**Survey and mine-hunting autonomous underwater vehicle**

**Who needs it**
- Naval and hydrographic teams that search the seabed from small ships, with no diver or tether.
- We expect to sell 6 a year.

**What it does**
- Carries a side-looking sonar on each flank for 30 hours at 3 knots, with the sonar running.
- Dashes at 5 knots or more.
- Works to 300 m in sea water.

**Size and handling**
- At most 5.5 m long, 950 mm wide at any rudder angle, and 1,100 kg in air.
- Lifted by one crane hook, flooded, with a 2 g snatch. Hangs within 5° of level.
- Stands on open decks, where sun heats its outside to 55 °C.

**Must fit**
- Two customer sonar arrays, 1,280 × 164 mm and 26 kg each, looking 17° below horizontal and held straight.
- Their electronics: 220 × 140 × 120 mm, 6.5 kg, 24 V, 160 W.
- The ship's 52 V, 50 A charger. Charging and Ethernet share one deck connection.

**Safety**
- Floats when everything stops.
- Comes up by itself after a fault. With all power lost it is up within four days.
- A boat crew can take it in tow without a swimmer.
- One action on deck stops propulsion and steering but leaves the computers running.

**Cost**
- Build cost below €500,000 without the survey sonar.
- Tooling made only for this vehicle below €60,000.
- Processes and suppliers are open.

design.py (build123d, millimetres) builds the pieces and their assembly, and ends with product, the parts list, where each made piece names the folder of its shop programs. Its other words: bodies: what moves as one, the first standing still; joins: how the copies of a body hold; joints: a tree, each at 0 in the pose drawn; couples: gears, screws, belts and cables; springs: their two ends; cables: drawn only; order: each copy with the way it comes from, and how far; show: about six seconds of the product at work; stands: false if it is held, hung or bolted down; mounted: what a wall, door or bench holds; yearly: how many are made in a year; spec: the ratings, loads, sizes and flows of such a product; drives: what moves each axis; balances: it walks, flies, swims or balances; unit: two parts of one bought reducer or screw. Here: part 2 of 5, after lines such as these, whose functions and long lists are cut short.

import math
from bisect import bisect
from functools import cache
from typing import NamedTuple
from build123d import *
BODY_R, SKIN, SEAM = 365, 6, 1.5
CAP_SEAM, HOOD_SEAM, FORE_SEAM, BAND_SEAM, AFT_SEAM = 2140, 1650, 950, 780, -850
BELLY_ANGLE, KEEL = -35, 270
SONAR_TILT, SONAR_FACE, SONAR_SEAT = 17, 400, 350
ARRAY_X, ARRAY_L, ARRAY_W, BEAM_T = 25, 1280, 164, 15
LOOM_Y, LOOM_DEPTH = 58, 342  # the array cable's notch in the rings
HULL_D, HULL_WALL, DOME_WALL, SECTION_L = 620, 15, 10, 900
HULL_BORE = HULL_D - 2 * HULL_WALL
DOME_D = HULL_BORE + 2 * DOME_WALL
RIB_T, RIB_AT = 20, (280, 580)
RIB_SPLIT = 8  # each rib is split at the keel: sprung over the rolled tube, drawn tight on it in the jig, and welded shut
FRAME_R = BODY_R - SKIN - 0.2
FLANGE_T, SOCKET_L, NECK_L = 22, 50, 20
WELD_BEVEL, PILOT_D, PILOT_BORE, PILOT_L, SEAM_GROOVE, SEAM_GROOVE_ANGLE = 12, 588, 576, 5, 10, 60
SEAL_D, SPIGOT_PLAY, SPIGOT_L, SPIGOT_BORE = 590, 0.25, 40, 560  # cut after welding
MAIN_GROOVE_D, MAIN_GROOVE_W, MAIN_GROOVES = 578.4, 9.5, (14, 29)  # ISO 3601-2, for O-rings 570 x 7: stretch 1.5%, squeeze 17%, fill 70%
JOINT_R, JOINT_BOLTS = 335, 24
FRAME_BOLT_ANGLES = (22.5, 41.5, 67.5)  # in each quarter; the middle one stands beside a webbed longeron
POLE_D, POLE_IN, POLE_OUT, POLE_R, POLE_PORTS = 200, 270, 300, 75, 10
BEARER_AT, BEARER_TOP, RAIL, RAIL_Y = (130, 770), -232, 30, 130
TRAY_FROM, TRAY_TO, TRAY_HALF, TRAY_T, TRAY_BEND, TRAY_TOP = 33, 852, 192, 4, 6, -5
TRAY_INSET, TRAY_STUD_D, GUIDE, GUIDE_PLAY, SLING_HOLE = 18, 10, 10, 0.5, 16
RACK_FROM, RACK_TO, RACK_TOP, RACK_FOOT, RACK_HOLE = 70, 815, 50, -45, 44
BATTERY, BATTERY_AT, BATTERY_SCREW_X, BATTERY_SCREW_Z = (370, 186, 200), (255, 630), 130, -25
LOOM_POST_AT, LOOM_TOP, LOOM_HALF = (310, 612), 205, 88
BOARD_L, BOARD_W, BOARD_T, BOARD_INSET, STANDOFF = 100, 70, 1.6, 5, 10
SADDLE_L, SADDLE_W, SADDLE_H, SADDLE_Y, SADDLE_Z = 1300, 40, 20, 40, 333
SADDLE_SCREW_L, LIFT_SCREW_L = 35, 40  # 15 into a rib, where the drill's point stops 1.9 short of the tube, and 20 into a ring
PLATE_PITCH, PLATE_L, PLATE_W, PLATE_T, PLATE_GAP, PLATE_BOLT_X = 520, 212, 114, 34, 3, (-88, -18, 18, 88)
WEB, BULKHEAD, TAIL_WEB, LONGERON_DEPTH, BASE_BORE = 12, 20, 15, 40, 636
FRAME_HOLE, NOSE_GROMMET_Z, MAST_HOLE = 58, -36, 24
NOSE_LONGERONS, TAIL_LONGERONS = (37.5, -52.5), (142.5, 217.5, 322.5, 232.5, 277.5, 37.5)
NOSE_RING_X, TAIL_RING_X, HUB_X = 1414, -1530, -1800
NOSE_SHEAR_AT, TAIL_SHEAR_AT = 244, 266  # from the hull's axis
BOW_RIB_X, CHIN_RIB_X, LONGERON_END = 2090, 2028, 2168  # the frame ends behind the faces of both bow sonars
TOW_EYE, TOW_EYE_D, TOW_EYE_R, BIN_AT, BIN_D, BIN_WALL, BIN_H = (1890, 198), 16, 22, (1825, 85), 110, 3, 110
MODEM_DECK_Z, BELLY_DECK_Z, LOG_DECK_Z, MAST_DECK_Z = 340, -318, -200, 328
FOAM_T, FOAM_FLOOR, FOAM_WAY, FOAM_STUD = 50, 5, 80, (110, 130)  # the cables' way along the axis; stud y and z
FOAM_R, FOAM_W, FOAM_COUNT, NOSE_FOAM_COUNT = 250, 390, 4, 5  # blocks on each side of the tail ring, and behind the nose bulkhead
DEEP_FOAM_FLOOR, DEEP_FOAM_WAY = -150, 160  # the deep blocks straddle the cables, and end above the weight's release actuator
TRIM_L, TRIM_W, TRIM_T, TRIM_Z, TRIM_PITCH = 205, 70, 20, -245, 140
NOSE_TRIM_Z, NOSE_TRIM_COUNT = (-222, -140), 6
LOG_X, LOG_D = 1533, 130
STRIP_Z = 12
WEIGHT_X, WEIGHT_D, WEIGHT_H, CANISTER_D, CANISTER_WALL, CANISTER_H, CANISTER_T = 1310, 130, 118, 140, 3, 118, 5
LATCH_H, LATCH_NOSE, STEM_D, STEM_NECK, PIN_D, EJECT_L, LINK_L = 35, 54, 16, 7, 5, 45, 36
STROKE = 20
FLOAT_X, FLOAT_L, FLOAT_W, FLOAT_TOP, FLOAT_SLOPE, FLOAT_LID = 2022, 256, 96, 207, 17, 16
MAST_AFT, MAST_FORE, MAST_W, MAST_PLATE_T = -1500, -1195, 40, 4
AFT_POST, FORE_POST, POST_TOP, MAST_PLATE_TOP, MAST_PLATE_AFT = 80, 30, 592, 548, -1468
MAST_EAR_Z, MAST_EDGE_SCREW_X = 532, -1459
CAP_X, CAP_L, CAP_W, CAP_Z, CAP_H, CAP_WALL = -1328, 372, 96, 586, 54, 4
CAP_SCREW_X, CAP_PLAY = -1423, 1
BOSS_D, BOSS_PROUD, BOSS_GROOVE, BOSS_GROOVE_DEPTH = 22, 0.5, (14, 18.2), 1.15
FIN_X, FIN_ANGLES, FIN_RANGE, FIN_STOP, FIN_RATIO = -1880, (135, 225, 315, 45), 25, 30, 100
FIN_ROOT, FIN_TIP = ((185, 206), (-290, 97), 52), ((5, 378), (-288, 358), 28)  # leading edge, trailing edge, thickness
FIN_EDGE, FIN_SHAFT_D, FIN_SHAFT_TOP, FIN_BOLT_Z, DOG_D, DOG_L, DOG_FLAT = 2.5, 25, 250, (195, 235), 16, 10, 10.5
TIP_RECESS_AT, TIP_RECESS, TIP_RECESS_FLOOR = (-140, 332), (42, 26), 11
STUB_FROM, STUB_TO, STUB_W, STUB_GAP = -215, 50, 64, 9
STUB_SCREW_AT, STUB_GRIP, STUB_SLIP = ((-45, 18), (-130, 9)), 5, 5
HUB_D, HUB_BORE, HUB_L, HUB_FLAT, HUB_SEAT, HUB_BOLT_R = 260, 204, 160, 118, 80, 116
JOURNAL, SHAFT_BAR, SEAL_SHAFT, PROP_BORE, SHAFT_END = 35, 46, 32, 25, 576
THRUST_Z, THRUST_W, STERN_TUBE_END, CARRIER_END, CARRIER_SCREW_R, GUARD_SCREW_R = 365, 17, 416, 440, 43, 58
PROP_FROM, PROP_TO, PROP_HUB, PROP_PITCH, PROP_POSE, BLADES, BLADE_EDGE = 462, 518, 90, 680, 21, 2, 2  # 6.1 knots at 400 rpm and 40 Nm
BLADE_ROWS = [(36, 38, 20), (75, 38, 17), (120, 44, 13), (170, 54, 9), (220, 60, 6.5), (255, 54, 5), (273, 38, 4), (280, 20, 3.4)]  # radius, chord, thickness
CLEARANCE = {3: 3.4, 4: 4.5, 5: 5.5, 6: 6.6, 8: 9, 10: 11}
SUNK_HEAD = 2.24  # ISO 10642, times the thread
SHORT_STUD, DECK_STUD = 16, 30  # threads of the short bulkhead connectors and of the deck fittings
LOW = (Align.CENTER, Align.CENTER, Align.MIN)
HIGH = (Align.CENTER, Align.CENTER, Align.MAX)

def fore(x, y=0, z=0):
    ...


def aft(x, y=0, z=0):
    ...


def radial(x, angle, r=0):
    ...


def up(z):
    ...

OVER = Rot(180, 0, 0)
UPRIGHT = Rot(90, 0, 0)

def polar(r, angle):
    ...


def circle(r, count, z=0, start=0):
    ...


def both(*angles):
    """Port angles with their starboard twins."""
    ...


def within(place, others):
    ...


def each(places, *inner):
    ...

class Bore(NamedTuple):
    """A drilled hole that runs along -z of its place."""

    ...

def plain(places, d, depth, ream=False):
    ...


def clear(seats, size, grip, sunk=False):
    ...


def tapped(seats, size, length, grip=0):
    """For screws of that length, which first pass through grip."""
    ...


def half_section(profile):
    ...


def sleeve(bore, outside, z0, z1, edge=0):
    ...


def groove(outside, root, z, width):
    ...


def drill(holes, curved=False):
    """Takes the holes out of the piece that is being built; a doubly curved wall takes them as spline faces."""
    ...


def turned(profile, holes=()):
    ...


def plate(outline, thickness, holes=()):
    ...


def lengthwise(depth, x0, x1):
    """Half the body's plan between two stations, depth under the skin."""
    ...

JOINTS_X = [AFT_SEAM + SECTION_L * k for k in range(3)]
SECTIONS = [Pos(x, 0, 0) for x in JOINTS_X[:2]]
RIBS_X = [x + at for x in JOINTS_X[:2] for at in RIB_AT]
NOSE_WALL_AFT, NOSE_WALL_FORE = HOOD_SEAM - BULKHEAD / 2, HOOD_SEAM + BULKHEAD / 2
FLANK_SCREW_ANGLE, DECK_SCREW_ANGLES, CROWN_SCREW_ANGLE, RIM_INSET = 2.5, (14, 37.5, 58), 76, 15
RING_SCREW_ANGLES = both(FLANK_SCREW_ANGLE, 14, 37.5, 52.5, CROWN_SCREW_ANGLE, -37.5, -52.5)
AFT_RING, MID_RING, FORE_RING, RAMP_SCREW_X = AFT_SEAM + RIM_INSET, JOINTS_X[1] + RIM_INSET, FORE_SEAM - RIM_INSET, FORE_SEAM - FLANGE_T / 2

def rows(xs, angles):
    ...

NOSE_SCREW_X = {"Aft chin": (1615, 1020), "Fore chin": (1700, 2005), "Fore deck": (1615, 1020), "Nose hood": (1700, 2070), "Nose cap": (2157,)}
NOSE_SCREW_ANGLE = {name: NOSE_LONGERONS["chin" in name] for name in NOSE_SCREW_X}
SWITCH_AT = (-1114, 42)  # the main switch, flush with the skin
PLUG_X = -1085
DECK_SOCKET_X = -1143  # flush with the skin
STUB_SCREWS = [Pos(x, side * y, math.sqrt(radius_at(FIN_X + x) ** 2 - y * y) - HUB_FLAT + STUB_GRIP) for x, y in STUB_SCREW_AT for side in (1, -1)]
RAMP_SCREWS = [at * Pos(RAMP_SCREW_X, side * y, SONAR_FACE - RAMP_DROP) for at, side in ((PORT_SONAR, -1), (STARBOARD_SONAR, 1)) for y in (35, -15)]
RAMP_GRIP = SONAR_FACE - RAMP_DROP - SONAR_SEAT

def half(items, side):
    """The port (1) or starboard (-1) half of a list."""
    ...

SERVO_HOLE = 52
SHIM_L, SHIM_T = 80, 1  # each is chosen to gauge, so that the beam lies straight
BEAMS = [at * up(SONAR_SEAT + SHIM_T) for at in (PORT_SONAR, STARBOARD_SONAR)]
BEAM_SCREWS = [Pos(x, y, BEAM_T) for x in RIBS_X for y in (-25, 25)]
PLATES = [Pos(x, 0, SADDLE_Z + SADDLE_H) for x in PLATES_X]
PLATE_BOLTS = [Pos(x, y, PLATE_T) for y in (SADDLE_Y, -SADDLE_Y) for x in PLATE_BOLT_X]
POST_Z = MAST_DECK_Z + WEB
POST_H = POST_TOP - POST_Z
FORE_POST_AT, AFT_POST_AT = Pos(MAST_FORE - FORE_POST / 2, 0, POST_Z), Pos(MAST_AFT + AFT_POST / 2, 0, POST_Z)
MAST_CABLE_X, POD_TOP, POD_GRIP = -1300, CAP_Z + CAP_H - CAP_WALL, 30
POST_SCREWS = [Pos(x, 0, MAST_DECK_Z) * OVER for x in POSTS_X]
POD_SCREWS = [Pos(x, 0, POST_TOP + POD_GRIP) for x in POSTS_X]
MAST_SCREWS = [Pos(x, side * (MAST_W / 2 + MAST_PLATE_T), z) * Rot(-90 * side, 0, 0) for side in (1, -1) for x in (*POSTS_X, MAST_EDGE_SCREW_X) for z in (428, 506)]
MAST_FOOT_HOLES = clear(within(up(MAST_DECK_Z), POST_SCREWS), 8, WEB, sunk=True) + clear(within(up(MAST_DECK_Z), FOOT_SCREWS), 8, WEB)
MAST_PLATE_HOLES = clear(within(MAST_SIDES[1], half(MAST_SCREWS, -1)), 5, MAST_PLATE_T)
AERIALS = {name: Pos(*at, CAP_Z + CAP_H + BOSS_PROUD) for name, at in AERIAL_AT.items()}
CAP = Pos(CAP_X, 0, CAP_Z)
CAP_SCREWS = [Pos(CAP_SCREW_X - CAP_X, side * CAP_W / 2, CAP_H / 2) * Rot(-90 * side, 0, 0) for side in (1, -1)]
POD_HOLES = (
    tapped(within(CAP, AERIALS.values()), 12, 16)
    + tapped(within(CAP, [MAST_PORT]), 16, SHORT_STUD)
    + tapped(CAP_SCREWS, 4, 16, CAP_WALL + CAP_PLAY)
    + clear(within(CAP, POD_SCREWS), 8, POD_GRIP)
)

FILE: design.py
def post_holes(post):
    near = lambda seats: [at for at in within(post, seats) if abs(at.position.X) < AFT_POST / 2]
    return tapped(near(POST_SCREWS), 8, 30, WEB) + tapped(near(POD_SCREWS), 8, 45, POD_GRIP) + tapped(near(MAST_SCREWS), 5, 12, MAST_PLATE_T)


def mast_post(length, post):
    with BuildSketch() as section:
        Rectangle(length, MAST_W)
    return plate(section.sketch, POST_H, post_holes(post))


def make_fore_post():
    return mast_post(FORE_POST, FORE_POST_AT)


def make_aft_post():
    return mast_post(AFT_POST, AFT_POST_AT)


def make_mast_foot():
    with BuildSketch() as outline:
        with Locations(((MAST_AFT + MAST_FORE) / 2, 0)):
            RectangleRounded(MAST_FORE - MAST_AFT, MAST_W - 1, 3)
        with Locations((MAST_CABLE_X, 0)):
            Circle(MAST_HOLE / 2 + 1, mode=Mode.SUBTRACT)
    return plate(outline.sketch, WEB, MAST_FOOT_HOLES)


def make_mast_plate():
    with BuildSketch() as outline:
        with Locations((MAST_PLATE_AFT, POST_Z)):
            RectangleRounded(MAST_FORE - MAST_PLATE_AFT, MAST_PLATE_TOP - POST_Z, 3, align=Align.MIN)
        with Locations((MAST_AFT, MAST_EAR_Z)):
            RectangleRounded(AFT_POST / 2 + 6, CAP_Z - 1 - MAST_EAR_Z, 3, align=Align.MIN)
    return plate(outline.sketch, MAST_PLATE_T, MAST_PLATE_HOLES)


def make_mast_cap():
    with BuildPart() as cap:
        with BuildSketch():
            SlotOverall(CAP_L, CAP_W)
        extrude(amount=CAP_H)
        fillet(cap.edges().group_by(Axis.Z)[-1], 7)
        with BuildSketch():
            SlotOverall(CAP_L - 2 * CAP_WALL, CAP_W - 2 * CAP_WALL)
        extrude(amount=CAP_H - CAP_WALL, mode=Mode.SUBTRACT)
        with Locations(each(CAP_SCREWS, up(-CAP_WALL))):
            Cone(8, 10, CAP_PLAY, align=HIGH)
        drill(plain(within(CAP, AERIALS.values()), BOSS_D + 1, CAP_WALL + 2) + clear(CAP_SCREWS, 4, CAP_WALL + CAP_PLAY, sunk=True))
    return cap.part


def make_radio_head():
    """Potted radio, network and satellite front ends; the aerials screw into its coaxial sockets."""
    with BuildPart() as pod:
        with BuildSketch(up(POST_TOP - CAP_Z)):
            SlotOverall(CAP_L - 2 * (CAP_WALL + CAP_PLAY), CAP_W - 2 * (CAP_WALL + CAP_PLAY))
        extrude(amount=POD_TOP - POST_TOP)
        seal_groove = make_ring(*BOSS_GROOVE, -BOSS_GROOVE_DEPTH, 1, 0)
        with Locations(within(CAP, AERIALS.values())):
            Cylinder(BOSS_D / 2, CAP_WALL + BOSS_PROUD, align=HIGH)
            add(seal_groove, mode=Mode.SUBTRACT)
        with BuildSketch(Pos((MAST_AFT + AFT_POST + MAST_FORE - FORE_POST) / 2 - CAP_X, 0, POST_TOP - CAP_Z)):
            RectangleRounded(MAST_FORE - FORE_POST - MAST_AFT - AFT_POST - 2, 64, 16)
        extrude(amount=MAST_PLATE_TOP + 4 - POST_TOP)
        with Locations(within(CAP, POD_SCREWS)):
            Cylinder(7.5, CAP_H, align=LOW, mode=Mode.SUBTRACT)
        drill(POD_HOLES)
    return pod.part


AERIAL_STUD = [(0, -16), (12, -16, 1), (12, 0)]


def make_radio_aerial():
    return turned(AERIAL_STUD + [(20, 0), (20, 14, 2), (15, 14), (15, 232), (19, 232), (19, 256), (15, 256), (15, 376, 3), (0, 376)])


def make_network_aerial():
    return turned(AERIAL_STUD + [(20, 0), (20, 52), (23, 52), (23, 74), (19, 74), (19, 110), (12, 130), (11, 220, 2), (0, 220)])


def domed(profile, radius):
    with BuildPart() as piece:
        revolve(half_section(profile), Axis.Z)
        fillet(piece.edges().sort_by(Axis.Z)[-1], radius)
    return piece.part


def make_satellite_aerial():
    return domed(AERIAL_STUD + [(46, 0), (44, 88), (0, 88)], 19)


def make_strobe():
    return domed(AERIAL_STUD + [(36, 0), (36, 14), (0, 14)], 11)


# ---------------------------------------------------------------- fins and propeller


def foil(chord, t):
    """The point of a NACA four-digit section's flank at t: 0 is the leading edge, 1 and -1 the trailing edge."""
    (x0, z0), (x1, z1), thickness = chord
    s = t * t
    y = 5 * thickness * (0.2969 * abs(t) - 0.126 * s - 0.3516 * s**2 + 0.2843 * s**3 - 0.1036 * s**4) + s * FIN_EDGE / 2
    return Vector(x0 + (x1 - x0) * s, math.copysign(y, t), z0 + (z1 - z0) * s)


def foil_section(chord):
    steps = [k / 20 for k in range(-20, 21)]
    flank = Edge.make_spline([foil(chord, t) for t in steps], parameters=steps)
    return Face(Wire([flank, Edge.make_line(flank @ 1, flank @ 0)]))


def root_height(x):
    (x0, z0), (x1, z1), _ = FIN_ROOT
    return z0 + (z1 - z0) * (x - x0) / (x1 - x0)


FIN_JOURNAL = FIN_SHAFT_D - 0.06
FIN_BOLTS = [up(z) * Rot(-90 * side, 0, 0) * up(DOG_FLAT + DOG_L) for side in (1, -1) for z in FIN_BOLT_Z]
FIN_SOCKET = plain([up(FIN_SHAFT_TOP - 90) * OVER], FIN_SHAFT_D, 91)
DOG_SEAT = DOG_L + 5
FIN_DOG = [(CLEARANCE[6], -DOG_L), (DOG_D - 0.1, -DOG_L, 0.6), (DOG_D - 0.1, 0, 0.3), (6 * SUNK_HEAD, 0), (CLEARANCE[6], (CLEARANCE[6] - 6 * SUNK_HEAD) / 2)]


def make_fin_dog():
    """Screwed to flats of the shaft from either flank, the dogs hold and turn the fin."""
    return turned(FIN_DOG)


def make_fin():
    with BuildPart() as fin:
        loft([foil_section(FIN_ROOT), foil_section(FIN_TIP)], ruled=True)
        drill(FIN_SOCKET)
        with Locations(FIN_BOLTS):
            Cylinder(DOG_D / 2, 2 * DOG_SEAT, mode=Mode.SUBTRACT)
        for side in (1, -1):
            with BuildSketch(Plane.XZ.offset(side * TIP_RECESS_FLOOR)), Locations(TIP_RECESS_AT):
                SlotOverall(*TIP_RECESS, rotation=90)
            extrude(amount=side * TIP_RECESS_FLOOR, mode=Mode.SUBTRACT)
    return fin.part


def make_fin_stub():
    """The fixed pad between the cone and the fin's root. Slots on one side let the tail's seam close under it."""
    with BuildPart() as stub:
        with BuildSketch(up(40)):
            with Locations((STUB_TO - STUB_W / 2, 0)):
                Circle(STUB_W / 2)
            with Locations((-STUB_W / 2, 0)):
                Circle(STUB_W / 2)
            with Locations((STUB_FROM + 8, 0)):
                Circle(8)
            make_hull()
        extrude(amount=150)
        split(bisect_by=Plane((0, 0, root_height(0) - STUB_GAP), z_dir=(root_height(0) - root_height(1), 0, 1)), keep=Keep.BOTTOM)
        cone = Pos(-FIN_X, 0, -HUB_FLAT) * lengthwise(-0.2, FIN_X + STUB_FROM - 10, FIN_X + STUB_TO + 10)
        revolve(cone, Axis((0, 0, -HUB_FLAT), (1, 0, 0)), 180, mode=Mode.SUBTRACT)
        Cylinder(SERVO_HOLE / 2 - 1, 400, mode=Mode.SUBTRACT)
        for at in STUB_SCREWS[::2]:
            for width, through in ((CLEARANCE[3], True), (7, False)):
                with BuildSketch(at):
                    SlotCenterToCenter(STUB_SLIP, width, rotation=90)
                extrude(amount=40, both=through, mode=Mode.SUBTRACT)
        with Locations(STUB_SCREWS[1::2]):
            Cylinder(3.5, 40, align=LOW, mode=Mode.SUBTRACT)
        drill(clear(STUB_SCREWS[1::2], 3, STUB_GRIP), curved=True)
    return stub.part


def blade_edge(r, chord):
    """From the blade's axis to its trailing edge."""
    across, along = polar(chord / 2, math.degrees(math.atan2(PROP_PITCH, 2 * math.pi * max(r, BLADE_ROWS[1][0]))))
    return Vector(0, across, along)


def blade_section(r, chord, thickness):
    middle, edge, land = Vector(r, 0, 0), blade_edge(r, chord), Vector(0, 0, BLADE_EDGE / 2)
    crown = Vector(0, 0, thickness * chord / 4 / edge.Y)
    flanks = [Edge.make_bezier(middle - edge + land * side, middle + (crown * 2 - land) * side, middle + edge + land * side) for side in (1, -1)]
    return Face(Wire([flanks[0], Edge.make_line(flanks[0] @ 1, flanks[1] @ 1), flanks[1], Edge.make_line(flanks[1] @ 0, flanks[0] @ 0)]))


PROP_L, PROP_KEY, PROP_KEYWAY = PROP_TO - PROP_FROM, (40, 8, 7), PROP_BORE / 2 + 3.3  # DIN 6885 key 8 x 7
HUB_ANODE = (53, 88, 8)  # bore, outside and thickness; it lies inside the rope guard
HUB_ANODE_SCREWS = each(circle(35, 2, -PROP_L / 2 - HUB_ANODE[2], 90), OVER)
PROP_HOLES = tapped(HUB_ANODE_SCREWS, 4, 16, HUB_ANODE[2])


def propeller_casting(stock=0):
    with BuildPart() as blade:
        loft([blade_section(*row) for row in BLADE_ROWS])
    with BuildPart() as casting:
        Cylinder(PROP_HUB / 2, PROP_L + 2 * stock, rotation=(0, 0, 60))
        with PolarLocations(0, BLADES):
            add(blade.part)
        fillet(casting.edges(Select.NEW), 3)
    return casting.part


def make_propeller():
    with BuildPart() as propeller:
        add(propeller_casting())
        Cylinder(PROP_BORE / 2, PROP_L, mode=Mode.SUBTRACT)
        Box(PROP_KEYWAY, PROP_KEY[1], PROP_L, align=(Align.MIN, Align.CENTER, Align.CENTER), mode=Mode.SUBTRACT)
        drill(PROP_HOLES)
    return propeller.part


def make_propeller_anode():
    bore, outside, thickness = HUB_ANODE
    return turned(sleeve(bore, outside, -PROP_L / 2 - thickness, -PROP_L / 2, 1), clear(HUB_ANODE_SCREWS, 4, thickness, sunk=True))


THRUSTER_X = HUB_X - HUB_L
THRUSTER = aft(THRUSTER_X)
SHAFT_LINE = THRUSTER * Rot(0, 0, PROP_POSE)
NUT_ROOM = 28
SPINNER = [(42, 0, 0.5), (PROP_HUB, 0, 0.5), (PROP_HUB, 12), (76, 42), (50, 70), (14, 90), (0, 90), (0, NUT_ROOM), (42, NUT_ROOM)]
SPINNER_LOCK, LOCK_SUNK = Pos(0, -PROP_HUB / 2, 8) * UPRIGHT, 10  # a set screw on the nut's flat
SPINNER_HOLES = tapped([up(NUT_ROOM) * OVER], 20, SHAFT_END - PROP_TO - NUT_ROOM) + plain([SPINNER_LOCK], CLEARANCE[6], LOCK_SUNK) + tapped([SPINNER_LOCK], 6, 25, LOCK_SUNK)
ROPE_GUARD_L = 28
STERN_REBATE_D, STERN_REBATE = 154, 2  # room for the tail halves to grow in the sun
ROPE_GUARD = [
    (PROP_HUB + 8, 0, 0.5), (STERN_REBATE_D, 0), (STERN_REBATE_D, STERN_REBATE), (167, STERN_REBATE),
    (160, 12), (148, 22), (134, ROPE_GUARD_L), (PROP_HUB + 8, ROPE_GUARD_L, 0.5),
]
ROPE_GUARD_SCREWS = circle(GUARD_SCREW_R, 3, ROPE_GUARD_L, 15)
ROPE_GUARD_HOLES = clear(ROPE_GUARD_SCREWS, 5, ROPE_GUARD_L, sunk=True)


def make_spinner():
    return turned(SPINNER, SPINNER_HOLES)


def make_rope_guard():
    return turned(ROPE_GUARD, ROPE_GUARD_HOLES)


# ---------------------------------------------------------------- pressure hull

JOINTS = [fore(x) for x in JOINTS_X]
TUBE_FROM, TUBE_L = FLANGE_T + NECK_L, SECTION_L - FLANGE_T - NECK_L - SOCKET_L
DOMES = [aft(AFT_SEAM - SOCKET_L), fore(FORE_SEAM + TUBE_FROM)]
JOINT_SEATS = circle(JOINT_R, JOINT_BOLTS, FLANGE_T)
FRAME_SEATS = [Pos(*polar(JOINT_R, side * angle), FLANGE_T + WEB) for side in (1, -1) for angle in both(*FRAME_BOLT_ANGLES)]
LIFT_RIB_X = -JOINTS_X[1]  # the bail stands midway between this rib and the rings of the middle joint
SADDLE_SCREWS, LIFT_SCREWS = (
    [Pos(x, y, SADDLE_Z + SADDLE_H) for x in xs for y in (SADDLE_Y, -SADDLE_Y)] for xs in ((*RIBS_X, LIFT_RIB_X), (JOINTS_X[1] + 12, JOINTS_X[1] - 12))
)
DOWEL, DOWEL_D, DOWEL_L = Pos(*polar(JOINT_R, 277.5), 0), 8, 24
SOCKET_LEAD, SOCKET_LEAD_ANGLE, SOCKET_DEPTH, SPIGOT_LEAD = 6, 20, SPIGOT_L + 2, 1.5


@cache
def ring_outline(bore):
    """Every ring carries the skin on its rim, the array beams on two flats and the saddle in two notches."""
    with BuildSketch() as outline:
        Circle(FRAME_R)
        Circle(bore / 2, mode=Mode.SUBTRACT)
        with Locations((0, SADDLE_Z + SADDLE_H + 9)):
            Rectangle(2 * SADDLE_Y, 20, mode=Mode.SUBTRACT)
        for side, angle in ((1, -SONAR_TILT), (-1, 180 + SONAR_TILT)):
            with Locations(Rot(0, 0, angle) * Pos(SONAR_SEAT + 20, 0)):
                Rectangle(40, 400, mode=Mode.SUBTRACT)
            with Locations(Rot(0, 0, angle) * Pos(LOOM_DEPTH + 20, side * LOOM_Y)):
                SlotCenterToCenter(40, 18, mode=Mode.SUBTRACT)
            with Locations((side * SADDLE_Y, SADDLE_Z + 30)):
                RectangleRounded(SADDLE_W + 19, 60, 9, mode=Mode.SUBTRACT)
    return outline.sketch


SPIGOT_HOLES = clear(JOINT_SEATS, 8, FLANGE_T) + tapped(FRAME_SEATS, 8, 25, WEB) + plain([DOWEL * OVER], DOWEL_D + 0.2, FLANGE_T + 1)
SOCKET_HOLES = tapped(JOINT_SEATS, 8, 2 * FLANGE_T + 1, FLANGE_T) + tapped(each([OVER], *FRAME_SEATS), 8, 25, WEB) + plain([DOWEL], DOWEL_D, FLANGE_T + 1, ream=True)
SOCKET_RIM_HOLES = (
    tapped(within(JOINTS[2], rows([FORE_RING], RING_SCREW_ANGLES)), 6, 16, SKIN)
    + tapped(within(JOINTS[2], RAMP_SCREWS), 5, 50, RAMP_GRIP)
    + tapped(within(JOINTS[1], LIFT_SCREWS[2:]), 10, LIFT_SCREW_L, SADDLE_H)
)
SPIGOT_RIM_HOLES = (
    tapped(within(JOINTS[1], rows([MID_RING], both(0, *DECK_SCREW_ANGLES, CROWN_SCREW_ANGLE, -52.5) + [KEEL])), 6, 16, SKIN)
    + tapped(within(JOINTS[1], LIFT_SCREWS[:2]), 10, LIFT_SCREW_L, SADDLE_H)
)
RIBS, LIFT_RIB = [fore(x - RIB_T / 2) for x in RIBS_X], fore(LIFT_RIB_X - RIB_T / 2)
RIB_SADDLE_HOLES = tapped(within(RIBS[0], SADDLE_SCREWS[:2]), 10, SADDLE_SCREW_L, SADDLE_H)
RIB_ANODE = Pos(*polar(JOINT_R, 290), RIB_T)
RIB_HOLES = (
    tapped(within(RIBS[0], rows(RIBS_X[:1], both(0, 14, -37.5))), 6, 16, SKIN)
    + RIB_SADDLE_HOLES
    + tapped(within(RIBS[0], each(BEAMS, *BEAM_SCREWS[:2])), 8, 30, BEAM_T + SHIM_T)
    + tapped([RIB_ANODE], 8, RIB_T + 1)
)


def welding_end(z, side):
    """A neck's corners from its outside to the tip of its lip."""
    return [(HULL_D, z, WELD_BEVEL), (PILOT_D, z), (PILOT_D, z + side * PILOT_L, 1)]


def make_spigot_ring():
    land = SEAL_D - SPIGOT_PLAY
    grooves = [corner for at in MAIN_GROOVES[::-1] for corner in groove(land, MAIN_GROOVE_D, -at, MAIN_GROOVE_W)]
    neck = [(HULL_D, 0), *welding_end(TUBE_FROM, 1), (SPIGOT_BORE, TUBE_FROM + PILOT_L)]
    with BuildPart() as ring:
        extrude(ring_outline(HULL_D - 10), amount=FLANGE_T)
        revolve(half_section([(SPIGOT_BORE, -SPIGOT_L), (land, -SPIGOT_L, SPIGOT_LEAD), *grooves, (land, 0), *neck]), Axis.Z)
        drill(SPIGOT_HOLES + SPIGOT_RIM_HOLES)
    return ring.part


def make_socket_ring():
    mouth = SEAL_D + 2 * SOCKET_LEAD * math.tan(math.radians(SOCKET_LEAD_ANGLE))
    neck = [(HULL_D, 0), *welding_end(-SOCKET_L, -1), (PILOT_BORE, -SOCKET_L - PILOT_L)]
    with BuildPart() as ring:
        extrude(ring_outline(HULL_D - 10), amount=-FLANGE_T)
        revolve(half_section([*neck, (PILOT_BORE, -SOCKET_DEPTH), (SEAL_D, -SOCKET_DEPTH), (SEAL_D, -SOCKET_LEAD), (mouth, 0)]), Axis.Z)
        drill(SOCKET_HOLES + SOCKET_RIM_HOLES)
    return ring.part


def rib(holes):
    with BuildSketch() as outline:
        add(ring_outline(HULL_D + 0.3))
        with Locations((0, -HULL_D / 2)):
            Rectangle(RIB_SPLIT, FRAME_R, mode=Mode.SUBTRACT)
    return plate(outline.sketch, RIB_T, holes)


def make_hull_rib():
    return rib(RIB_HOLES)


def make_lift_rib():
    return rib(RIB_SADDLE_HOLES)


def make_hull_tube():
    root, flare = HULL_D / 2 - SEAM_GROOVE, 2 * SEAM_GROOVE * math.tan(math.radians(SEAM_GROOVE_ANGLE / 2))
    with BuildSketch() as section:
        Circle(HULL_D / 2)
        Circle(HULL_BORE / 2, mode=Mode.SUBTRACT)
        Polygon((0, root), (flare, root + 2 * SEAM_GROOVE), (-flare, root + 2 * SEAM_GROOVE), align=None, mode=Mode.SUBTRACT)
    return plate(section.sketch, TUBE_L)


def make_hull_dome():
    with BuildPart() as dome:
        with BuildSketch(Plane.XZ):
            Circle(DOME_D / 2)
            Circle(HULL_BORE / 2, mode=Mode.SUBTRACT)
            with Locations((POLE_D / 2, 0)):
                Rectangle(HULL_D, HULL_D, align=(Align.MIN, Align.MAX), mode=Mode.INTERSECT)
        revolve(axis=Axis.Z)
    return dome.part


POLE_SEAT = round(math.sqrt(DOME_D**2 - POLE_D**2) / 2 + 0.05, 1)
POLE_PLATE = [(0, POLE_IN), (POLE_D - 0.6, POLE_IN, 1), (POLE_D - 0.6, POLE_SEAT), (POLE_D + 14, POLE_SEAT, 0.5), (POLE_D + 14, POLE_OUT, 1), (0, POLE_OUT)]
PORTS = circle(POLE_R, POLE_PORTS, POLE_OUT, 180 / POLE_PORTS)
CENTRE_PORT = up(POLE_OUT)
POLE_HOLES = tapped(PORTS[:1] + PORTS[2:], 16, POLE_OUT - POLE_IN + 1) + tapped([PORTS[1], CENTRE_PORT], 20, POLE_OUT - POLE_IN + 1)


def make_connector_plate():
    return turned(POLE_PLATE, POLE_HOLES)


SADDLES = [Pos(0, y, SADDLE_Z) for y in (SADDLE_Y, -SADDLE_Y)]
SADDLE_HOLES = clear(within(SADDLES[0], (SADDLE_SCREWS + LIFT_SCREWS)[::2]), 10, SADDLE_H, sunk=True) + tapped(
    within(SADDLES[0], each(PLATES, *half(PLATE_BOLTS, 1))), 10, PLATE_T + SADDLE_H + 1, PLATE_T
)


def make_saddle_bar():
    with BuildPart() as bar:
        Box(SADDLE_L, SADDLE_W, SADDLE_H, align=LOW)
        drill(SADDLE_HOLES)
    return bar.part


def make_bearer():
    with BuildSketch() as outline:
        Circle(HULL_D / 2 - HULL_WALL - 0.2)
        with Locations((0, BEARER_TOP)):
            Rectangle(2 * RAIL_Y + 70, HULL_D, align=(Align.CENTER, Align.MAX), mode=Mode.INTERSECT)
        with Locations((0, HULL_WALL - HULL_D / 2)):
            Circle(14, mode=Mode.SUBTRACT)
    return plate(outline.sketch, WEB, BEARER_HOLES)


BEARERS = each(SECTIONS, *[fore(x) for x in BEARER_AT])
LEAK_SEAT = Pos(0, -266, WEB)
LEAK_PROBES = [BEARERS[0] * LEAK_SEAT * up(-WEB) * OVER, BEARERS[3] * LEAK_SEAT]  # at both ends, whichever way the water runs
BEARER_HOLES = tapped([LEAK_SEAT], 6, WEB + 1)
RAIL_TOP = BEARER_TOP + RAIL
TRAY_FLOOR = RAIL_TOP + TRAY_T
RAILS = [Pos(0, y, BEARER_TOP) for y in (RAIL_Y, -RAIL_Y)]
# Each tray slides in from its dome, guided between the rails, until its far end lies under two studs; only its near end is screwed
TRAY_TURNED = Pos(TRAY_FROM + TRAY_TO, 0, 0) * Rot(0, 0, 180)
TRAYS = [SECTIONS[0] * TRAY_TURNED, SECTIONS[1]]
TRAY_SCREWS, TRAY_STUDS = ([Pos(x, y, TRAY_FLOOR) for y in (RAIL_Y, -RAIL_Y)] for x in (TRAY_TO - TRAY_INSET, TRAY_FROM + TRAY_INSET))
GUIDE_L = TRAY_TO - TRAY_FROM - 2 * TRAY_INSET
GUIDES = [turn * Pos((TRAY_FROM + TRAY_TO) / 2, RAIL_Y - RAIL / 2 - GUIDE_PLAY - GUIDE / 2, RAIL_TOP - GUIDE) for turn in (Pos(), TRAY_TURNED)]
SLING_SEATS = [turn * Pos(x, -TRAY_HALF - TRAY_T, BATTERY_SCREW_Z - 10) * UPRIGHT for turn in (Pos(), TRAY_TURNED) for x in (TRAY_FROM + 20, TRAY_TO - 20)]
RAIL_HOLES = tapped(within(RAILS[0], TRAY_SCREWS[:1] + TRAY_STUDS[:1]), 8, 20, TRAY_T)
BATTERIES = [Pos(x, side * (TRAY_HALF - BATTERY[1] / 2), TRAY_FLOOR) * Rot(0, 0, 90 - 90 * side) for side in (1, -1) for x in BATTERY_AT]
BATTERY_SEATS = [Pos(x, BATTERY[1] / 2 + 2 * TRAY_T, BATTERY_SCREW_Z - TRAY_FLOOR) * Rot(-90, 0, 0) for x in (-BATTERY_SCREW_X, BATTERY_SCREW_X)]
BATTERY_SCREWS = each(BATTERIES, *BATTERY_SEATS)
BATTERY_HOLES = tapped(BATTERY_SEATS, 8, 20, 2 * TRAY_T)
TRAY_HOLES = clear(TRAY_SCREWS + each(BATTERY_SCREWS, up(-TRAY_T)), 8, TRAY_T) + plain(SLING_SEATS, SLING_HOLE, TRAY_T + 1)


def make_battery_rail():
    with BuildPart() as rail:
        with Locations(((TRAY_FROM + TRAY_TO) / 2, 0, 0)):
            Box(TRAY_TO - TRAY_FROM, RAIL, RAIL, align=LOW)
        drill(RAIL_HOLES)
    return rail.part


def channel(inner_half, web, tip):
    """Section of a folded channel; web is the height of its inside, tip that of its legs' ends."""
    sign = math.copysign(1, tip - web)
    with BuildSketch() as section:
        for more, mode in ((TRAY_T, Mode.ADD), (0, Mode.SUBTRACT)):
            with Locations((0, web + sign * 300)):
                RectangleRounded(2 * (inner_half + more), 600 + 2 * more, TRAY_BEND + more, mode=mode)
        with Locations((0, tip + sign * 400)):
            Rectangle(800, 800, mode=Mode.SUBTRACT)
    return section.sketch


def stud_slots():
    """Open slots with flared mouths."""
    with BuildSketch() as slots:
        with Locations([(TRAY_FROM, at.position.Y) for at in TRAY_STUDS]):
            SlotCenterToCenter(2 * TRAY_INSET, TRAY_STUD_D + 0.5)
            Rectangle(TRAY_STUD_D + 4, TRAY_STUD_D + 4, rotation=45)
    return slots.sketch


def make_tray_guide():
    with BuildSketch() as outline:
        Trapezoid(GUIDE_L, GUIDE, 45)
    return plate(outline.sketch, GUIDE)


def make_tray_stud():
    with BuildPart() as stud:
        revolve(half_section(shank(8, TRAY_T + 11) + [(8, -TRAY_T), (TRAY_STUD_D, -TRAY_T), (TRAY_STUD_D, 1), (16, 1), (16, 4.8, 0.6), (0, 4.8)]), Axis.Z)
        with Locations(up(4.8)):
            Box(20, 2, 3.8, mode=Mode.SUBTRACT)
    return stud.part


def make_battery_tray():
    with BuildPart() as tray:
        extrude(fore(TRAY_FROM) * channel(TRAY_HALF, TRAY_FLOOR, TRAY_TOP), amount=TRAY_TO - TRAY_FROM)
        extrude(up(RAIL_TOP - 1) * stud_slots(), amount=TRAY_T + 2, mode=Mode.SUBTRACT)
        drill(TRAY_HOLES)
    return tray.part


def make_battery_module():
    with BuildPart() as module:
        Box(*BATTERY, align=LOW)
        chamfer(module.edges().filter_by(Axis.X), 7)
        with Locations(up(BATTERY[2])):
            Box(50, 34, 24, align=LOW)
        drill(BATTERY_HOLES)
    return module.part


class Unit(NamedTuple):
    sold_as: str
    size: tuple
    grams: int
    plugs: int
    places: list  # section, x, y


UNITS = {
    "Thruster drive": Unit("brushless servo drive 60 V 110 A with resolver input and CAN", (220, 140, 80), 3200, 4, [(0, 198, 105)]),
    "Contactor": Unit("sealed DC contactor 60 V 200 A with precharge and auxiliary contact, coil 24 V 2 W", (80, 70, 70), 600, 4, [(0, 353, 105)]),
    "Branch fuses": Unit("covered fuse block 60 V 200 A with a 100 A and a 20 A branch", (50, 110, 60), 400, 4, [(0, 421, 105)]),
    "Fuse box": Unit("battery fuse and diode box 60 V, 4 x 25 A, with CAN hub and a fused 25 A tap on a 50 A charging loop", (160, 110, 60), 1400, 8, [(0, 530, 105), (1, 530, 105)]),
    "Converter": Unit("isolated DC converter 48 V to 24 V 800 W with remote on/off", (160, 110, 45), 1400, 3, [(0, 720, 105)]),
    "Breaker unit": Unit("solid-state breaker unit 24 V 40 A with group inhibit, ground fault monitor and RS-485 hub", (170, 110, 45), 900, 14, [(0, 700, -105)]),
    "Computer": Unit("rugged fanless computer 24 V 35 W", (200, 140, 70), 3000, 8, [(0, 460, -105), (1, 460, -105)]),
    "Inertial unit": Unit("fibre-optic inertial navigation unit 24 V 15 W", (170, 140, 125), 4500, 3, [(1, 190, -105)]),
    "Sonar electronics": Unit("synthetic aperture sonar transceiver 24 V 160 W", (220, 140, 120), 6500, 4, [(1, 198, 105)]),
    "Reserve battery": Unit("reserve lithium battery 24 V 80 Wh with charger, protection board and thermistor", (80, 70, 70), 600, 2, [(1, 353, 105)]),
    "Network switch": Unit("rugged Ethernet switch 24 V 6 W", (170, 110, 35), 600, 6, [(1, 700, -105)]),
}
PLUG_H, PLUG_PITCH = 14, 12
FIN_BOARDS = [Pos(x, y, RACK_TOP + STANDOFF) for x in (140, 255) for y in (-65, -145)]
SAFETY_BOARD = Pos(720, 105, RACK_TOP + STANDOFF)
BOARD_CORNERS = [Pos(a * (BOARD_L / 2 - BOARD_INSET), b * (BOARD_W / 2 - BOARD_INSET), 0) for a in (-1, 1) for b in (-1, 1)]
FIN_BOARD_PLUGS = {"J1": (-38, 0), "J2": (38, 0), "J3": (0, -27)}
SAFETY_BOARD_PLUGS = {"J1": (-40, 10), "J2": (-40, -12), "J3": (40, 12), "J4": (40, -12), "J5": (-24, -28), "J6": (-8, -28), "J7": (8, -28), "J8": (24, -28)}
GROMMET = Pos(sum(BATTERY_AT) / 2, 0, RACK_TOP)
LOOM_POSTS = [fore(x, 0, RACK_TOP) for x in LOOM_POST_AT]
LOOM_POST_SCREWS = [Pos(x, -TRAY_T, WEB / 2) * UPRIGHT for x in (-14, 14)]
LOOM_POST_HOLES = tapped(LOOM_POST_SCREWS, 5, 12, TRAY_T)
FAN, FAN_T, FAN_BORE, FAN_PITCH, FAN_Z = 120, 38, 114, 105, 70
FAN_PLATE = fore(RACK_TO - 3 - WEB, 0, RACK_TOP)
FAN_SEAT = Pos(0, FAN_Z, WEB)
FAN_SCREWS = [Pos(a * FAN_PITCH / 2, b * FAN_PITCH / 2, FAN_T) for a in (-1, 1) for b in (-1, 1)]
FAN_PLATE_SCREWS = [Pos(x, -TRAY_T, WEB / 2) * UPRIGHT for x in (-38, 38)]
FAN_PLATE_HOLES = tapped(FAN_PLATE_SCREWS, 5, 12, TRAY_T) + tapped(each([FAN_SEAT], *FAN_SCREWS), 4, FAN_T + WEB + 1, FAN_T)


def unit_places(name):
    return [SECTIONS[k] * Pos(x, y, RACK_TOP) for k, x, y in UNITS[name].places]


def unit_screws(name):
    length, width, _ = UNITS[name].size
    corners = [(1, 1), (-1, -1)] + [(1, -1), (-1, 1)] * (UNITS[name].grams > 2000)
    return [Pos(a * (length / 2 - 16), b * (width / 2 - 18), -TRAY_T) * OVER for a, b in corners]


def unit_holes(name):
    return tapped(unit_screws(name), 5, 12, TRAY_T)


def unit_plugs(name):
    unit = UNITS[name]
    return [Pos(PLUG_PITCH * (k - (unit.plugs - 1) / 2), 0, unit.size[2] + PLUG_H) for k in range(unit.plugs)]


def make_unit(name):
    """A cased unit with cooling ribs and a row of keyed plugs."""
    length, width, height = UNITS[name].size
    with BuildPart() as case:
        Box(length, width, height, align=LOW)
        with Locations(up(height / 2)), GridLocations(20, width, max(1, length // 20 - 2), 2):
            Box(9, 10, height - 18, mode=Mode.SUBTRACT)
        with Locations(unit_plugs(name)):
            Box(10, 20, PLUG_H, align=HIGH)
        drill(unit_holes(name))
    return case.part


def rack_screws(section):
    units = [Pos(x, y, RACK_TOP) * seat for name, unit in UNITS.items() for k, x, y in unit.places if k == section for seat in unit_screws(name)]
    return units + each(LOOM_POSTS, *LOOM_POST_SCREWS) + within(SECTIONS[section], each([TRAYS[section] * FAN_PLATE], *FAN_PLATE_SCREWS))


RACK_HOLES = clear(BATTERY_SCREWS, 8, TRAY_T) + clear({tuple(at.position): at for at in rack_screws(0) + rack_screws(1)}.values(), 5, TRAY_T) + plain([GROMMET], RACK_HOLE, TRAY_T + 1)
RACK_THREADS = tapped(each(each(FIN_BOARDS + [SAFETY_BOARD], *BOARD_CORNERS), up(-STANDOFF)), 3, 6)


def make_electronics_rack():
    with BuildPart() as rack:
        extrude(fore(RACK_FROM) * channel(TRAY_HALF + TRAY_T, RACK_TOP - TRAY_T, RACK_FOOT), amount=RACK_TO - RACK_FROM)
        drill(RACK_HOLES + RACK_THREADS)
    return rack.part


def circuit_board():
    with BuildPart() as board:
        Box(BOARD_L, BOARD_W, BOARD_T, align=LOW)
        with Locations(BOARD_CORNERS):
            Hole(1.6)
    return board.part


def make_fin_driver_board():
    return circuit_board()


def make_safety_board():
    return circuit_board()

def make_loom_post():
    """Both looms lie on its bar and are tied through the slots."""
    height = LOOM_TOP - RACK_TOP
    with BuildSketch() as outline:
        Rectangle(44, height - 10, align=(Align.CENTER, Align.MIN))
        with Locations((0, height - 18)):
            RectangleRounded(2 * LOOM_HALF, 36, 6)
            with GridLocations(50, 0, 3, 1):
                SlotOverall(30, 12, mode=Mode.SUBTRACT)
    return plate(outline.sketch, WEB, LOOM_POST_HOLES)


def make_fan_plate():
    with BuildSketch() as outline:
        RectangleRounded(FAN + 14, FAN_Z + FAN / 2 + 7, 4, align=(Align.CENTER, Align.MIN))
        with Locations((0, FAN_Z)):
            Circle(FAN_BORE / 2, mode=Mode.SUBTRACT)
    return plate(outline.sketch, WEB, FAN_PLATE_HOLES)


def make_fan():
    """Both blow forward over the racks; the air returns along the hull's wall, which gives its 400 W to the sea."""
    with BuildPart() as fan:
        with BuildSketch():
            RectangleRounded(FAN, FAN, 6)
            Circle(FAN_BORE / 2, mode=Mode.SUBTRACT)
            Circle(22)
            with PolarLocations(FAN / 3, 7):
                Rectangle(FAN / 3 - 2, 2)
        extrude(amount=FAN_T)
        drill(clear(FAN_SCREWS, 4, FAN_T))
    return fan.part


def make_grommet(hole, thickness):
    return turned([(hole - 8, -thickness - 2), (hole + 8, -thickness - 2), *groove(hole + 8, hole, -thickness / 2, thickness), (hole + 8, 2), (hole - 8, 2)])


def make_leak_probe():
    return turned([(0, -10), (6, -10, 0.6), (6, 0), (26, 0), (26, 22, 2), (0, 22)])


# ---------------------------------------------------------------- releases

CANISTER = Pos(WEIGHT_X, 0, BELLY_DECK_Z)
LID = CANISTER * up(CANISTER_T + CANISTER_H)
BOW_DECK_Z = STRIP_Z + WEB / 2
LATCHES = [LID * up(CANISTER_T), Pos(FLOAT_X, 0, BOW_DECK_Z) * Rot(0, 0, 180)]
LATCH_BLOCKS = [LATCHES[0], LATCHES[1] * up(LATCH_H) * OVER]
PIN_LINE = fore(0, (STEM_NECK + PIN_D) / 2 + 0.3, LATCH_H / 2)  # the pin passes beside the stem's neck, so it latches however the stem is turned
RAMS = each(LATCH_BLOCKS, PIN_LINE * up(LATCH_NOSE))
STEMS = [LATCHES[0] * up(-EJECT_L), LATCHES[1] * up(LATCH_H + EJECT_L) * OVER]
LATCH_SCREWS = [Pos(x, y, LATCH_H) for x, y in ((-14, 23), (34, -23), (-14, -23), (34, 23))]
CANISTER_SCREWS = [Pos(x, y, CANISTER_T) for x in (-50, 50) for y in (-84, 84)]
LATCH_BACK, LATCH_W, PIN_TIP, ROD_END, RAM_NOSE, STEM_IN = 24, 62, -11, 18, 32, 30
LATCH_HOLES = (
    clear(LATCH_SCREWS, 5, LATCH_H)
    + plain([OVER], STEM_D + 0.2, STEM_IN - 0.2)  # pushed against its floor, the stem has its groove on the pin's line
    + plain([up(LATCH_H)], 4, 6)
    + [Bore(PIN_LINE * up(LATCH_NOSE), 14.5, LATCH_NOSE - ROD_END + 2, 16, RAM_NOSE + 2.5)]
    + plain([PIN_LINE * up(-LATCH_BACK) * OVER], PIN_D + 0.2, LATCH_BACK + ROD_END)
)
LATCH_PIN = [(0, PIN_TIP), (PIN_D, PIN_TIP, 1), (PIN_D, ROD_END), (3, ROD_END), (3, ROD_END + 2), (4, ROD_END + 2), (4, ROD_END + 9, 0.6), (0, ROD_END + 9)]
STEM_STUD = [(0, -16), (8, -16, 1), (8, -3), (6.2, -3), (6.2, 0), (STEM_D, 0)]
STEM, FLOAT_STEM = (
    [*STEM_STUD, *groove(STEM_D, STEM_NECK, free + LATCH_H / 2 - 0.7, PIN_D + 1.5), (STEM_D, free + STEM_IN, 1.5), (0, free + STEM_IN)] for free in (EJECT_L - LINK_L, EJECT_L)
)
STEM_HOLES = plain([fore(STEM_D / 2, 0, 6)], 4, STEM_D + 1)  # for a tommy bar
LINK_HOLES = tapped([up(LINK_L)], 8, 16)
DROP_WEIGHT = sleeve(0, WEIGHT_D, -WEIGHT_H, 0, 3)
WEIGHT_HOLES = tapped([up(0)], 8, 16) + tapped([up(-WEIGHT_H) * OVER], 10, 20)  # below, for the T-handle or jack that offers it up
FOOT_HOLES = clear(CANISTER_SCREWS, 6, CANISTER_T)
LID_HOLES = tapped(each([up(CANISTER_T)], *LATCH_SCREWS), 5, 45, LATCH_H)
EJECT_SPRING = {"wire": 2.5, "outer": 28, "active_coils": 11, "free_length": 112, "fitted_length": EJECT_L, "ends": "closed"}


def make_latch_block():
    with BuildPart() as block:
        with Locations(((LATCH_NOSE - LATCH_BACK) / 2, 0, 0)):
            Box(LATCH_NOSE + LATCH_BACK, LATCH_W, LATCH_H, align=LOW)
        drill(LATCH_HOLES)
    return block.part


def make_latch_pin():
    return turned(LATCH_PIN)


def make_release_stem():
    return turned(STEM, STEM_HOLES)


def make_float_stem():
    return turned(FLOAT_STEM, STEM_HOLES)


def make_corrodible_link():
    """The weight's last way out, which needs no power. It is renewed before each dive."""
    with BuildPart() as link:
        add(make_fitting(8, 16, 17, 5, (10, 7)))
        revolve(half_section(sleeve(0, STEM_D, 10, LINK_L, 1)), Axis.Z)
        drill(LINK_HOLES)
    return link.part


def make_eject_spring():
    return turned(sleeve(EJECT_SPRING["outer"] - 2 * EJECT_SPRING["wire"], EJECT_SPRING["outer"], 0, EJECT_L))


def make_release_actuator():
    return turned([(10.1, -RAM_NOSE), (16, -RAM_NOSE, 1), (16, 0), (32, 0, 1), (32, 100, 2), (14, 100), (14, 112), (0, 112), (0, 44), (10.1, 44)])


ROD_HOLES = tapped([up(ROD_END - LATCH_NOSE) * OVER], 4, 10)


def make_release_rod():
    return turned(sleeve(0, 10, ROD_END - LATCH_NOSE, 44 - STROKE, 0.5), ROD_HOLES)


def make_drop_weight():
    return turned(DROP_WEIGHT, WEIGHT_HOLES)


def make_canister():
    return turned(sleeve(CANISTER_D - 2 * CANISTER_WALL, CANISTER_D, 0, CANISTER_H))


def make_canister_foot():
    with BuildSketch() as outline:
        RectangleRounded(CANISTER_D + 20, 196, 20)
        Circle(CANISTER_D / 2 - CANISTER_WALL, mode=Mode.SUBTRACT)
    return plate(outline.sketch, CANISTER_T, FOOT_HOLES)


def make_canister_lid():
    with BuildSketch() as outline:
        Circle(CANISTER_D / 2 + 5)
        Circle(EJECT_SPRING["outer"] / 2 + 1.5, mode=Mode.SUBTRACT)
        with Locations((0, 48), (0, -48)):
            Circle(10, mode=Mode.SUBTRACT)
    return plate(outline.sketch, CANISTER_T, LID_HOLES)


FLOAT = Pos(FLOAT_X, 0, BOW_DECK_Z + LATCH_H + EJECT_L)
FLOAT_H, FLOAT_BOSS, FLOAT_CORE = FLOAT_TOP - FLOAT.position.Z, 34, (-106, 82, 64)  # core: from, to, width
FLOAT_INSERT, LINE_Z = 11, 36
LINE_HOLE = plain([Pos(0, -FLOAT_CORE[2] / 2, LINE_Z) * UPRIGHT], 8, FLOAT_CORE[2] + 2)
FLOAT_UNDERSIDE = Plane(up(FLOAT_H - FLOAT_LID) * Rot(0, FLOAT_SLOPE, 0))


def make_float_lid():
    with BuildPart() as lid:
        with BuildSketch(FLOAT_UNDERSIDE):
            RectangleRounded(FLOAT_L + 6, FLOAT_W, FLOAT_W / 2 - 6)
        extrude(amount=FLOAT_LID)
        fillet(lid.faces().sort_by(Axis((0, 0, 0), FLOAT_UNDERSIDE.z_dir))[-1].edges(), FLOAT_LID - 3)
        Cylinder(FLOAT_BOSS / 2, FLOAT_H - FLOAT_LID + 7, align=LOW)
        Cylinder(FLOAT_INSERT / 2 - 0.04, 20, align=LOW, mode=Mode.SUBTRACT)
        drill(LINE_HOLE)
    return lid.part


def make_float_core():
    with BuildPart() as core:
        with Locations((FLOAT_CORE[0], 0, 0)):
            Box(FLOAT_CORE[1] - FLOAT_CORE[0], FLOAT_CORE[2], 2 * FLOAT_H, align=(Align.MIN, Align.CENTER, Align.MIN))
        split(bisect_by=FLOAT_UNDERSIDE, keep=Keep.BOTTOM)
        drill(FLOAT_CORE_HOLES)
    return core.part


FLOAT_CORE_HOLES = plain([OVER], FLOAT_BOSS + 1, FLOAT_H) + LINE_HOLE

# ---------------------------------------------------------------- wet sensors, foam and weights

LOG = Pos(LOG_X, 0, LOG_DECK_Z - WEB)
LOG_SCREWS, LOG_PLUG = circle(50, 4, WEB, 45), Pos(0, -35, 30)
LOG_HOLES = tapped(LOG_SCREWS, 6, 20, WEB)
SCANNER, SCANNER_PLUG = Pos(2150, 0, BOW_DECK_Z), Pos(0, 0, 16) * Rot(0, 0, 75) * aft(-50)
SCANNER_SCREWS = [Pos(0, y, -WEB) * OVER for y in (-24, 24)]
SCANNER_HOLES = tapped(SCANNER_SCREWS, 6, 20, WEB)
LOOKOUT = fore(CHIN_RIB_X + WEB, 0, -54)
LOOKOUT_SCREWS = [Pos(x, y, -WEB) * OVER for x in (-60, 60) for y in (-30, 30)]
LOOKOUT_HOLES = tapped(LOOKOUT_SCREWS, 6, 20, WEB)
PROBE = aft(NOSE_WALL_AFT, *polar(278, 120))
PINGER = fore(TAIL_RING_X, *polar(296, 180))
COMPENSATORS = [fore(HUB_X + BULKHEAD, 150 * side, -120) * Rot(0, 0, 90 + 90 * side) for side in (1, -1)]
COMPENSATOR_SCREWS = [Pos(0, y, -BULKHEAD) * OVER for y in (-25, 25)]
COMPENSATOR_HOLES = tapped(COMPENSATOR_SCREWS, 6, 30, BULKHEAD)
OIL_PORTS = [fore(58, 0, z) for z in (60, 80, 100, 120)]
ENABLE_SOCKET, DECK_SOCKET, MAST_BUSH = (Pos(x, 0, MAST_DECK_Z) for x in (PLUG_X, DECK_SOCKET_X, MAST_CABLE_X))
MAIN_SWITCH = Pos(*SWITCH_AT, MAST_DECK_Z)
# The deck fittings are screwed in bare; each stud ends in keyed wet contacts, onto which its lead is plugged and locked from below
LEAD_PLUG, CHARGE_PLUG, PLUG_SLEEVE = (16, 22, 40), (20, 30, 54), DECK_STUD - WEB + 3  # thread, outside, length
UNDER_DECK = up(-WEB) * OVER
ANODES = [fore(NOSE_RING_X + WEB, y, -245) for y in (-90, 90)] + [aft(NOSE_WALL_AFT, -200, -80)]
ANODES += [aft(TAIL_RING_X - WEB, y, -222) for y in (-125, 125)] + [fore(HUB_X + BULKHEAD, 0, -200)]
ANODE_T = 20
ANODE_SCREWS = each(ANODES + each(RIBS, RIB_ANODE), up(ANODE_T))
NOSE_TRIM, TAIL_TRIM = [[fore(NOSE_WALL_FORE + TRIM_T * k, 0, z) for k in range(NOSE_TRIM_COUNT)] for z in NOSE_TRIM_Z], [fore(TAIL_RING_X, 0, TRIM_Z)]
TRIM_SEATS = [Pos(x, 0, TRIM_T) for x in (-TRIM_PITCH / 2, TRIM_PITCH / 2)]
TRIM_HOLES = clear(TRIM_SEATS, 10, TRIM_T)
STUD_SPOTS = [Pos(side * FOAM_STUD[0], FOAM_STUD[1], 0) for side in (1, -1)]
FOAM_HOLES = plain(each([up(FOAM_T)], *STUD_SPOTS), 13, FOAM_T + 2)
NOSE_FOAM, AFT_FOAM = ([fore(x - FOAM_T * (k + 1)) for k in range(count)] for x, count in ((NOSE_WALL_AFT, NOSE_FOAM_COUNT), (TAIL_RING_X - WEB, FOAM_COUNT)))
TAIL_FOAM = [fore(TAIL_RING_X + FOAM_T * k) for k in range(FOAM_COUNT)]
SHALLOW_FOAM, DEEP_FOAM = AFT_FOAM + [NOSE_FOAM[0], NOSE_FOAM[-1]], TAIL_FOAM + NOSE_FOAM[1:-1]
FOAM_WASHERS = each([TAIL_FOAM[-1] * up(FOAM_T), aft(AFT_FOAM[-1].position.X), fore(NOSE_WALL_FORE), aft(NOSE_FOAM[-1].position.X)], *STUD_SPOTS)
STUD_L, NOSE_STUD_L, WASHER_T = 2 * FOAM_COUNT * FOAM_T + 50, NOSE_FOAM_COUNT * FOAM_T + 60, 2.5
FOAM_STUDS, NOSE_STUDS = (each([fore(x)], *STUD_SPOTS) for x in (TAIL_RING_X - WEB / 2 + STUD_L / 2, HOOD_SEAM + (NOSE_STUD_L - NOSE_FOAM_COUNT * FOAM_T) / 2))


def make_doppler_log():
    with BuildPart() as log:
        revolve(half_section([(0, -118), (50, -118), (LOG_D, -98), (LOG_D, 0, 2), (0, 0)]), Axis.Z)
        with PolarLocations(0, 4, 45), Locations(Pos(43, 0, -108) * Rot(0, -25, 0)):
            Cylinder(18, 6)
        with Locations(LOG_PLUG):
            Cylinder(9, LOG_PLUG.position.Z, align=HIGH)
        drill(LOG_HOLES)
    return log.part


def make_obstacle_sonar():
    with BuildPart() as sonar:
        add(domed([(0, 0), (72, 0, 1), (72, 118), (0, 118)], 24))
        with Locations(SCANNER_PLUG):
            Cylinder(8, 20, align=HIGH)
        drill(SCANNER_HOLES)
    return sonar.part


def make_forward_sonar():
    with BuildPart() as sonar:
        Box(210, 100, 130, align=LOW)
        fillet(sonar.edges().filter_by(Axis.Y).group_by(Axis.Z)[-1], 70)
        Cylinder(10, 40, align=HIGH)
        drill(LOOKOUT_HOLES)
    return sonar.part


def make_water_probe():
    return turned([(0, -14), (10, -14, 1), (10, 0), (36, 0), (36, 60, 2), (24, 60), (24, 120, 2), (12, 120), (12, 140), (0, 140)])


def make_pinger():
    return turned([(0, -12), (10, -12, 1), (10, 0), (33, 0), (33, 100, 3), (0, 100)])


def make_compensator():
    with BuildPart() as can:
        revolve(half_section([(0, 0), (90, 0, 2), (90, 140), (100, 140), (100, 152), (90, 152), (90, 205, 6), (0, 205)]), Axis.Z)
        with Locations(OIL_PORTS):
            Cylinder(4, 16, align=HIGH)
        drill(COMPENSATOR_HOLES)
    return can.part


def make_enable_plug():
    return turned([(0, -DECK_STUD), (16, -DECK_STUD, 1), (16, 0), (28, 0), (28, 30), (36, 30), (36, 62, 4), (0, 62)])


def make_main_switch():
    with BuildPart() as switch:
        add(make_fitting(16, DECK_STUD, 22, 8, (18, 23)))
        with Locations(up(31)):
            Box(20, 3, 8, mode=Mode.SUBTRACT)
    return switch.part


def make_lead_plug(d, outside, length):
    return turned([(d, 0, 0.5), (outside, 0, 0.5), (outside, length, 3), (0, length), (0, PLUG_SLEEVE), (d, PLUG_SLEEVE)])


def make_anode(d):
    return turned([(9, 0), (d, 0), (d, ANODE_T, 6), (9, ANODE_T)])


def make_trim_weight():
    with BuildSketch() as outline:
        RectangleRounded(TRIM_L, TRIM_W, 20)
    return plate(outline.sketch, TRIM_T, TRIM_HOLES)


def foam_block(floor):
    """Syntactic foam, rated to 600 m. Its flanks pass between the upper longerons."""
    with BuildSketch() as outline:
        Circle(FOAM_R)
        with Locations((0, floor)):
            Rectangle(FOAM_W, 2 * FOAM_R, align=(Align.CENTER, Align.MIN), mode=Mode.INTERSECT)
        with Locations((0, FOAM_FLOOR)):
            Rectangle(DEEP_FOAM_WAY, FOAM_R, align=(Align.CENTER, Align.MAX), mode=Mode.SUBTRACT)
        Circle(FOAM_WAY / 2, mode=Mode.SUBTRACT)
        fillet(outline.vertices(), 12)
    return plate(outline.sketch, FOAM_T, FOAM_HOLES)


def make_foam_block():
    return foam_block(FOAM_FLOOR)


def make_deep_foam_block():
    return foam_block(DEEP_FOAM_FLOOR)


# ---------------------------------------------------------------- nose and tail frames

BASE_RINGS = [aft(AFT_SEAM - FLANGE_T), fore(FORE_SEAM + FLANGE_T)]
BASE_BOLTS = each([up(-FLANGE_T)], *FRAME_SEATS)
BASE_HOLES = clear(BASE_BOLTS, 8, WEB) + plain(circle(JOINT_R, JOINT_BOLTS, WEB), 15, WEB + 2)
NOSE_RING, NOSE_WALL, BOW_RIB, CHIN_RIB = fore(NOSE_RING_X), fore(NOSE_WALL_AFT), fore(BOW_RIB_X), fore(CHIN_RIB_X)
TOW_HORN, LINE_BIN = UPRIGHT * up(-BULKHEAD / 2), Pos(*BIN_AT, BOW_DECK_Z)
BOW_RIB_WAY = (-76, 36)  # for the obstacle sonar's cable
TAIL_RING, TAIL_WALL = fore(TAIL_RING_X - WEB), fore(HUB_X)
MODEM_DECK, BELLY_DECK, LOG_DECK, BOW_DECK, MAST_DECK = (up(z - WEB) for z in (MODEM_DECK_Z, BELLY_DECK_Z, LOG_DECK_Z, BOW_DECK_Z, MAST_DECK_Z))
NOSE_LONGERON, TAIL_LONGERON = up(-WEB / 2), up(-TAIL_WEB / 2)
NOSE_FLANK, TAIL_FLANK = NOSE_LONGERONS, (TAIL_LONGERONS[-1], -TAIL_LONGERONS[-1])  # the longerons above and below the port web
NOSE_WEBS, TAIL_WEBS = ([radial(0, angle, at) for angle in both(sum(flank) / 2)] for flank, at in ((NOSE_FLANK, NOSE_SHEAR_AT), (TAIL_FLANK, TAIL_SHEAR_AT)))
HAND_HOLE_X = (DOMES[0].position.X + TAIL_RING_X) / 2
HUB_SEATS = [Pos(*polar(HUB_BOLT_R, 90 * k + off), 0) for k in range(4) for off in (-9, 9)]
HUB_BOLTS = each([TAIL_WALL * up(BULKHEAD)], *HUB_SEATS)


def through(place, seats, size, thickness, grip=0):
    return tapped(within(place, seats), size, grip + thickness + 1, grip)


def studs(thickness):
    return clear(each([up(thickness)], *STUD_SPOTS), 10, thickness)


def trim_seats(*stacks):
    return each([stack[-1] for stack in stacks], *TRIM_SEATS)


def longeron_holes(angle):
    xs = sorted(x for name in NOSE_SCREW_X if NOSE_SCREW_ANGLE[name] == angle for x in NOSE_SCREW_X[name])
    return tapped(within(NOSE_LONGERON, rows(xs, [0])), 6, 16, SKIN)


NOSE_LONGERON_HOLES, CHIN_LONGERON_HOLES = map(longeron_holes, NOSE_LONGERONS)
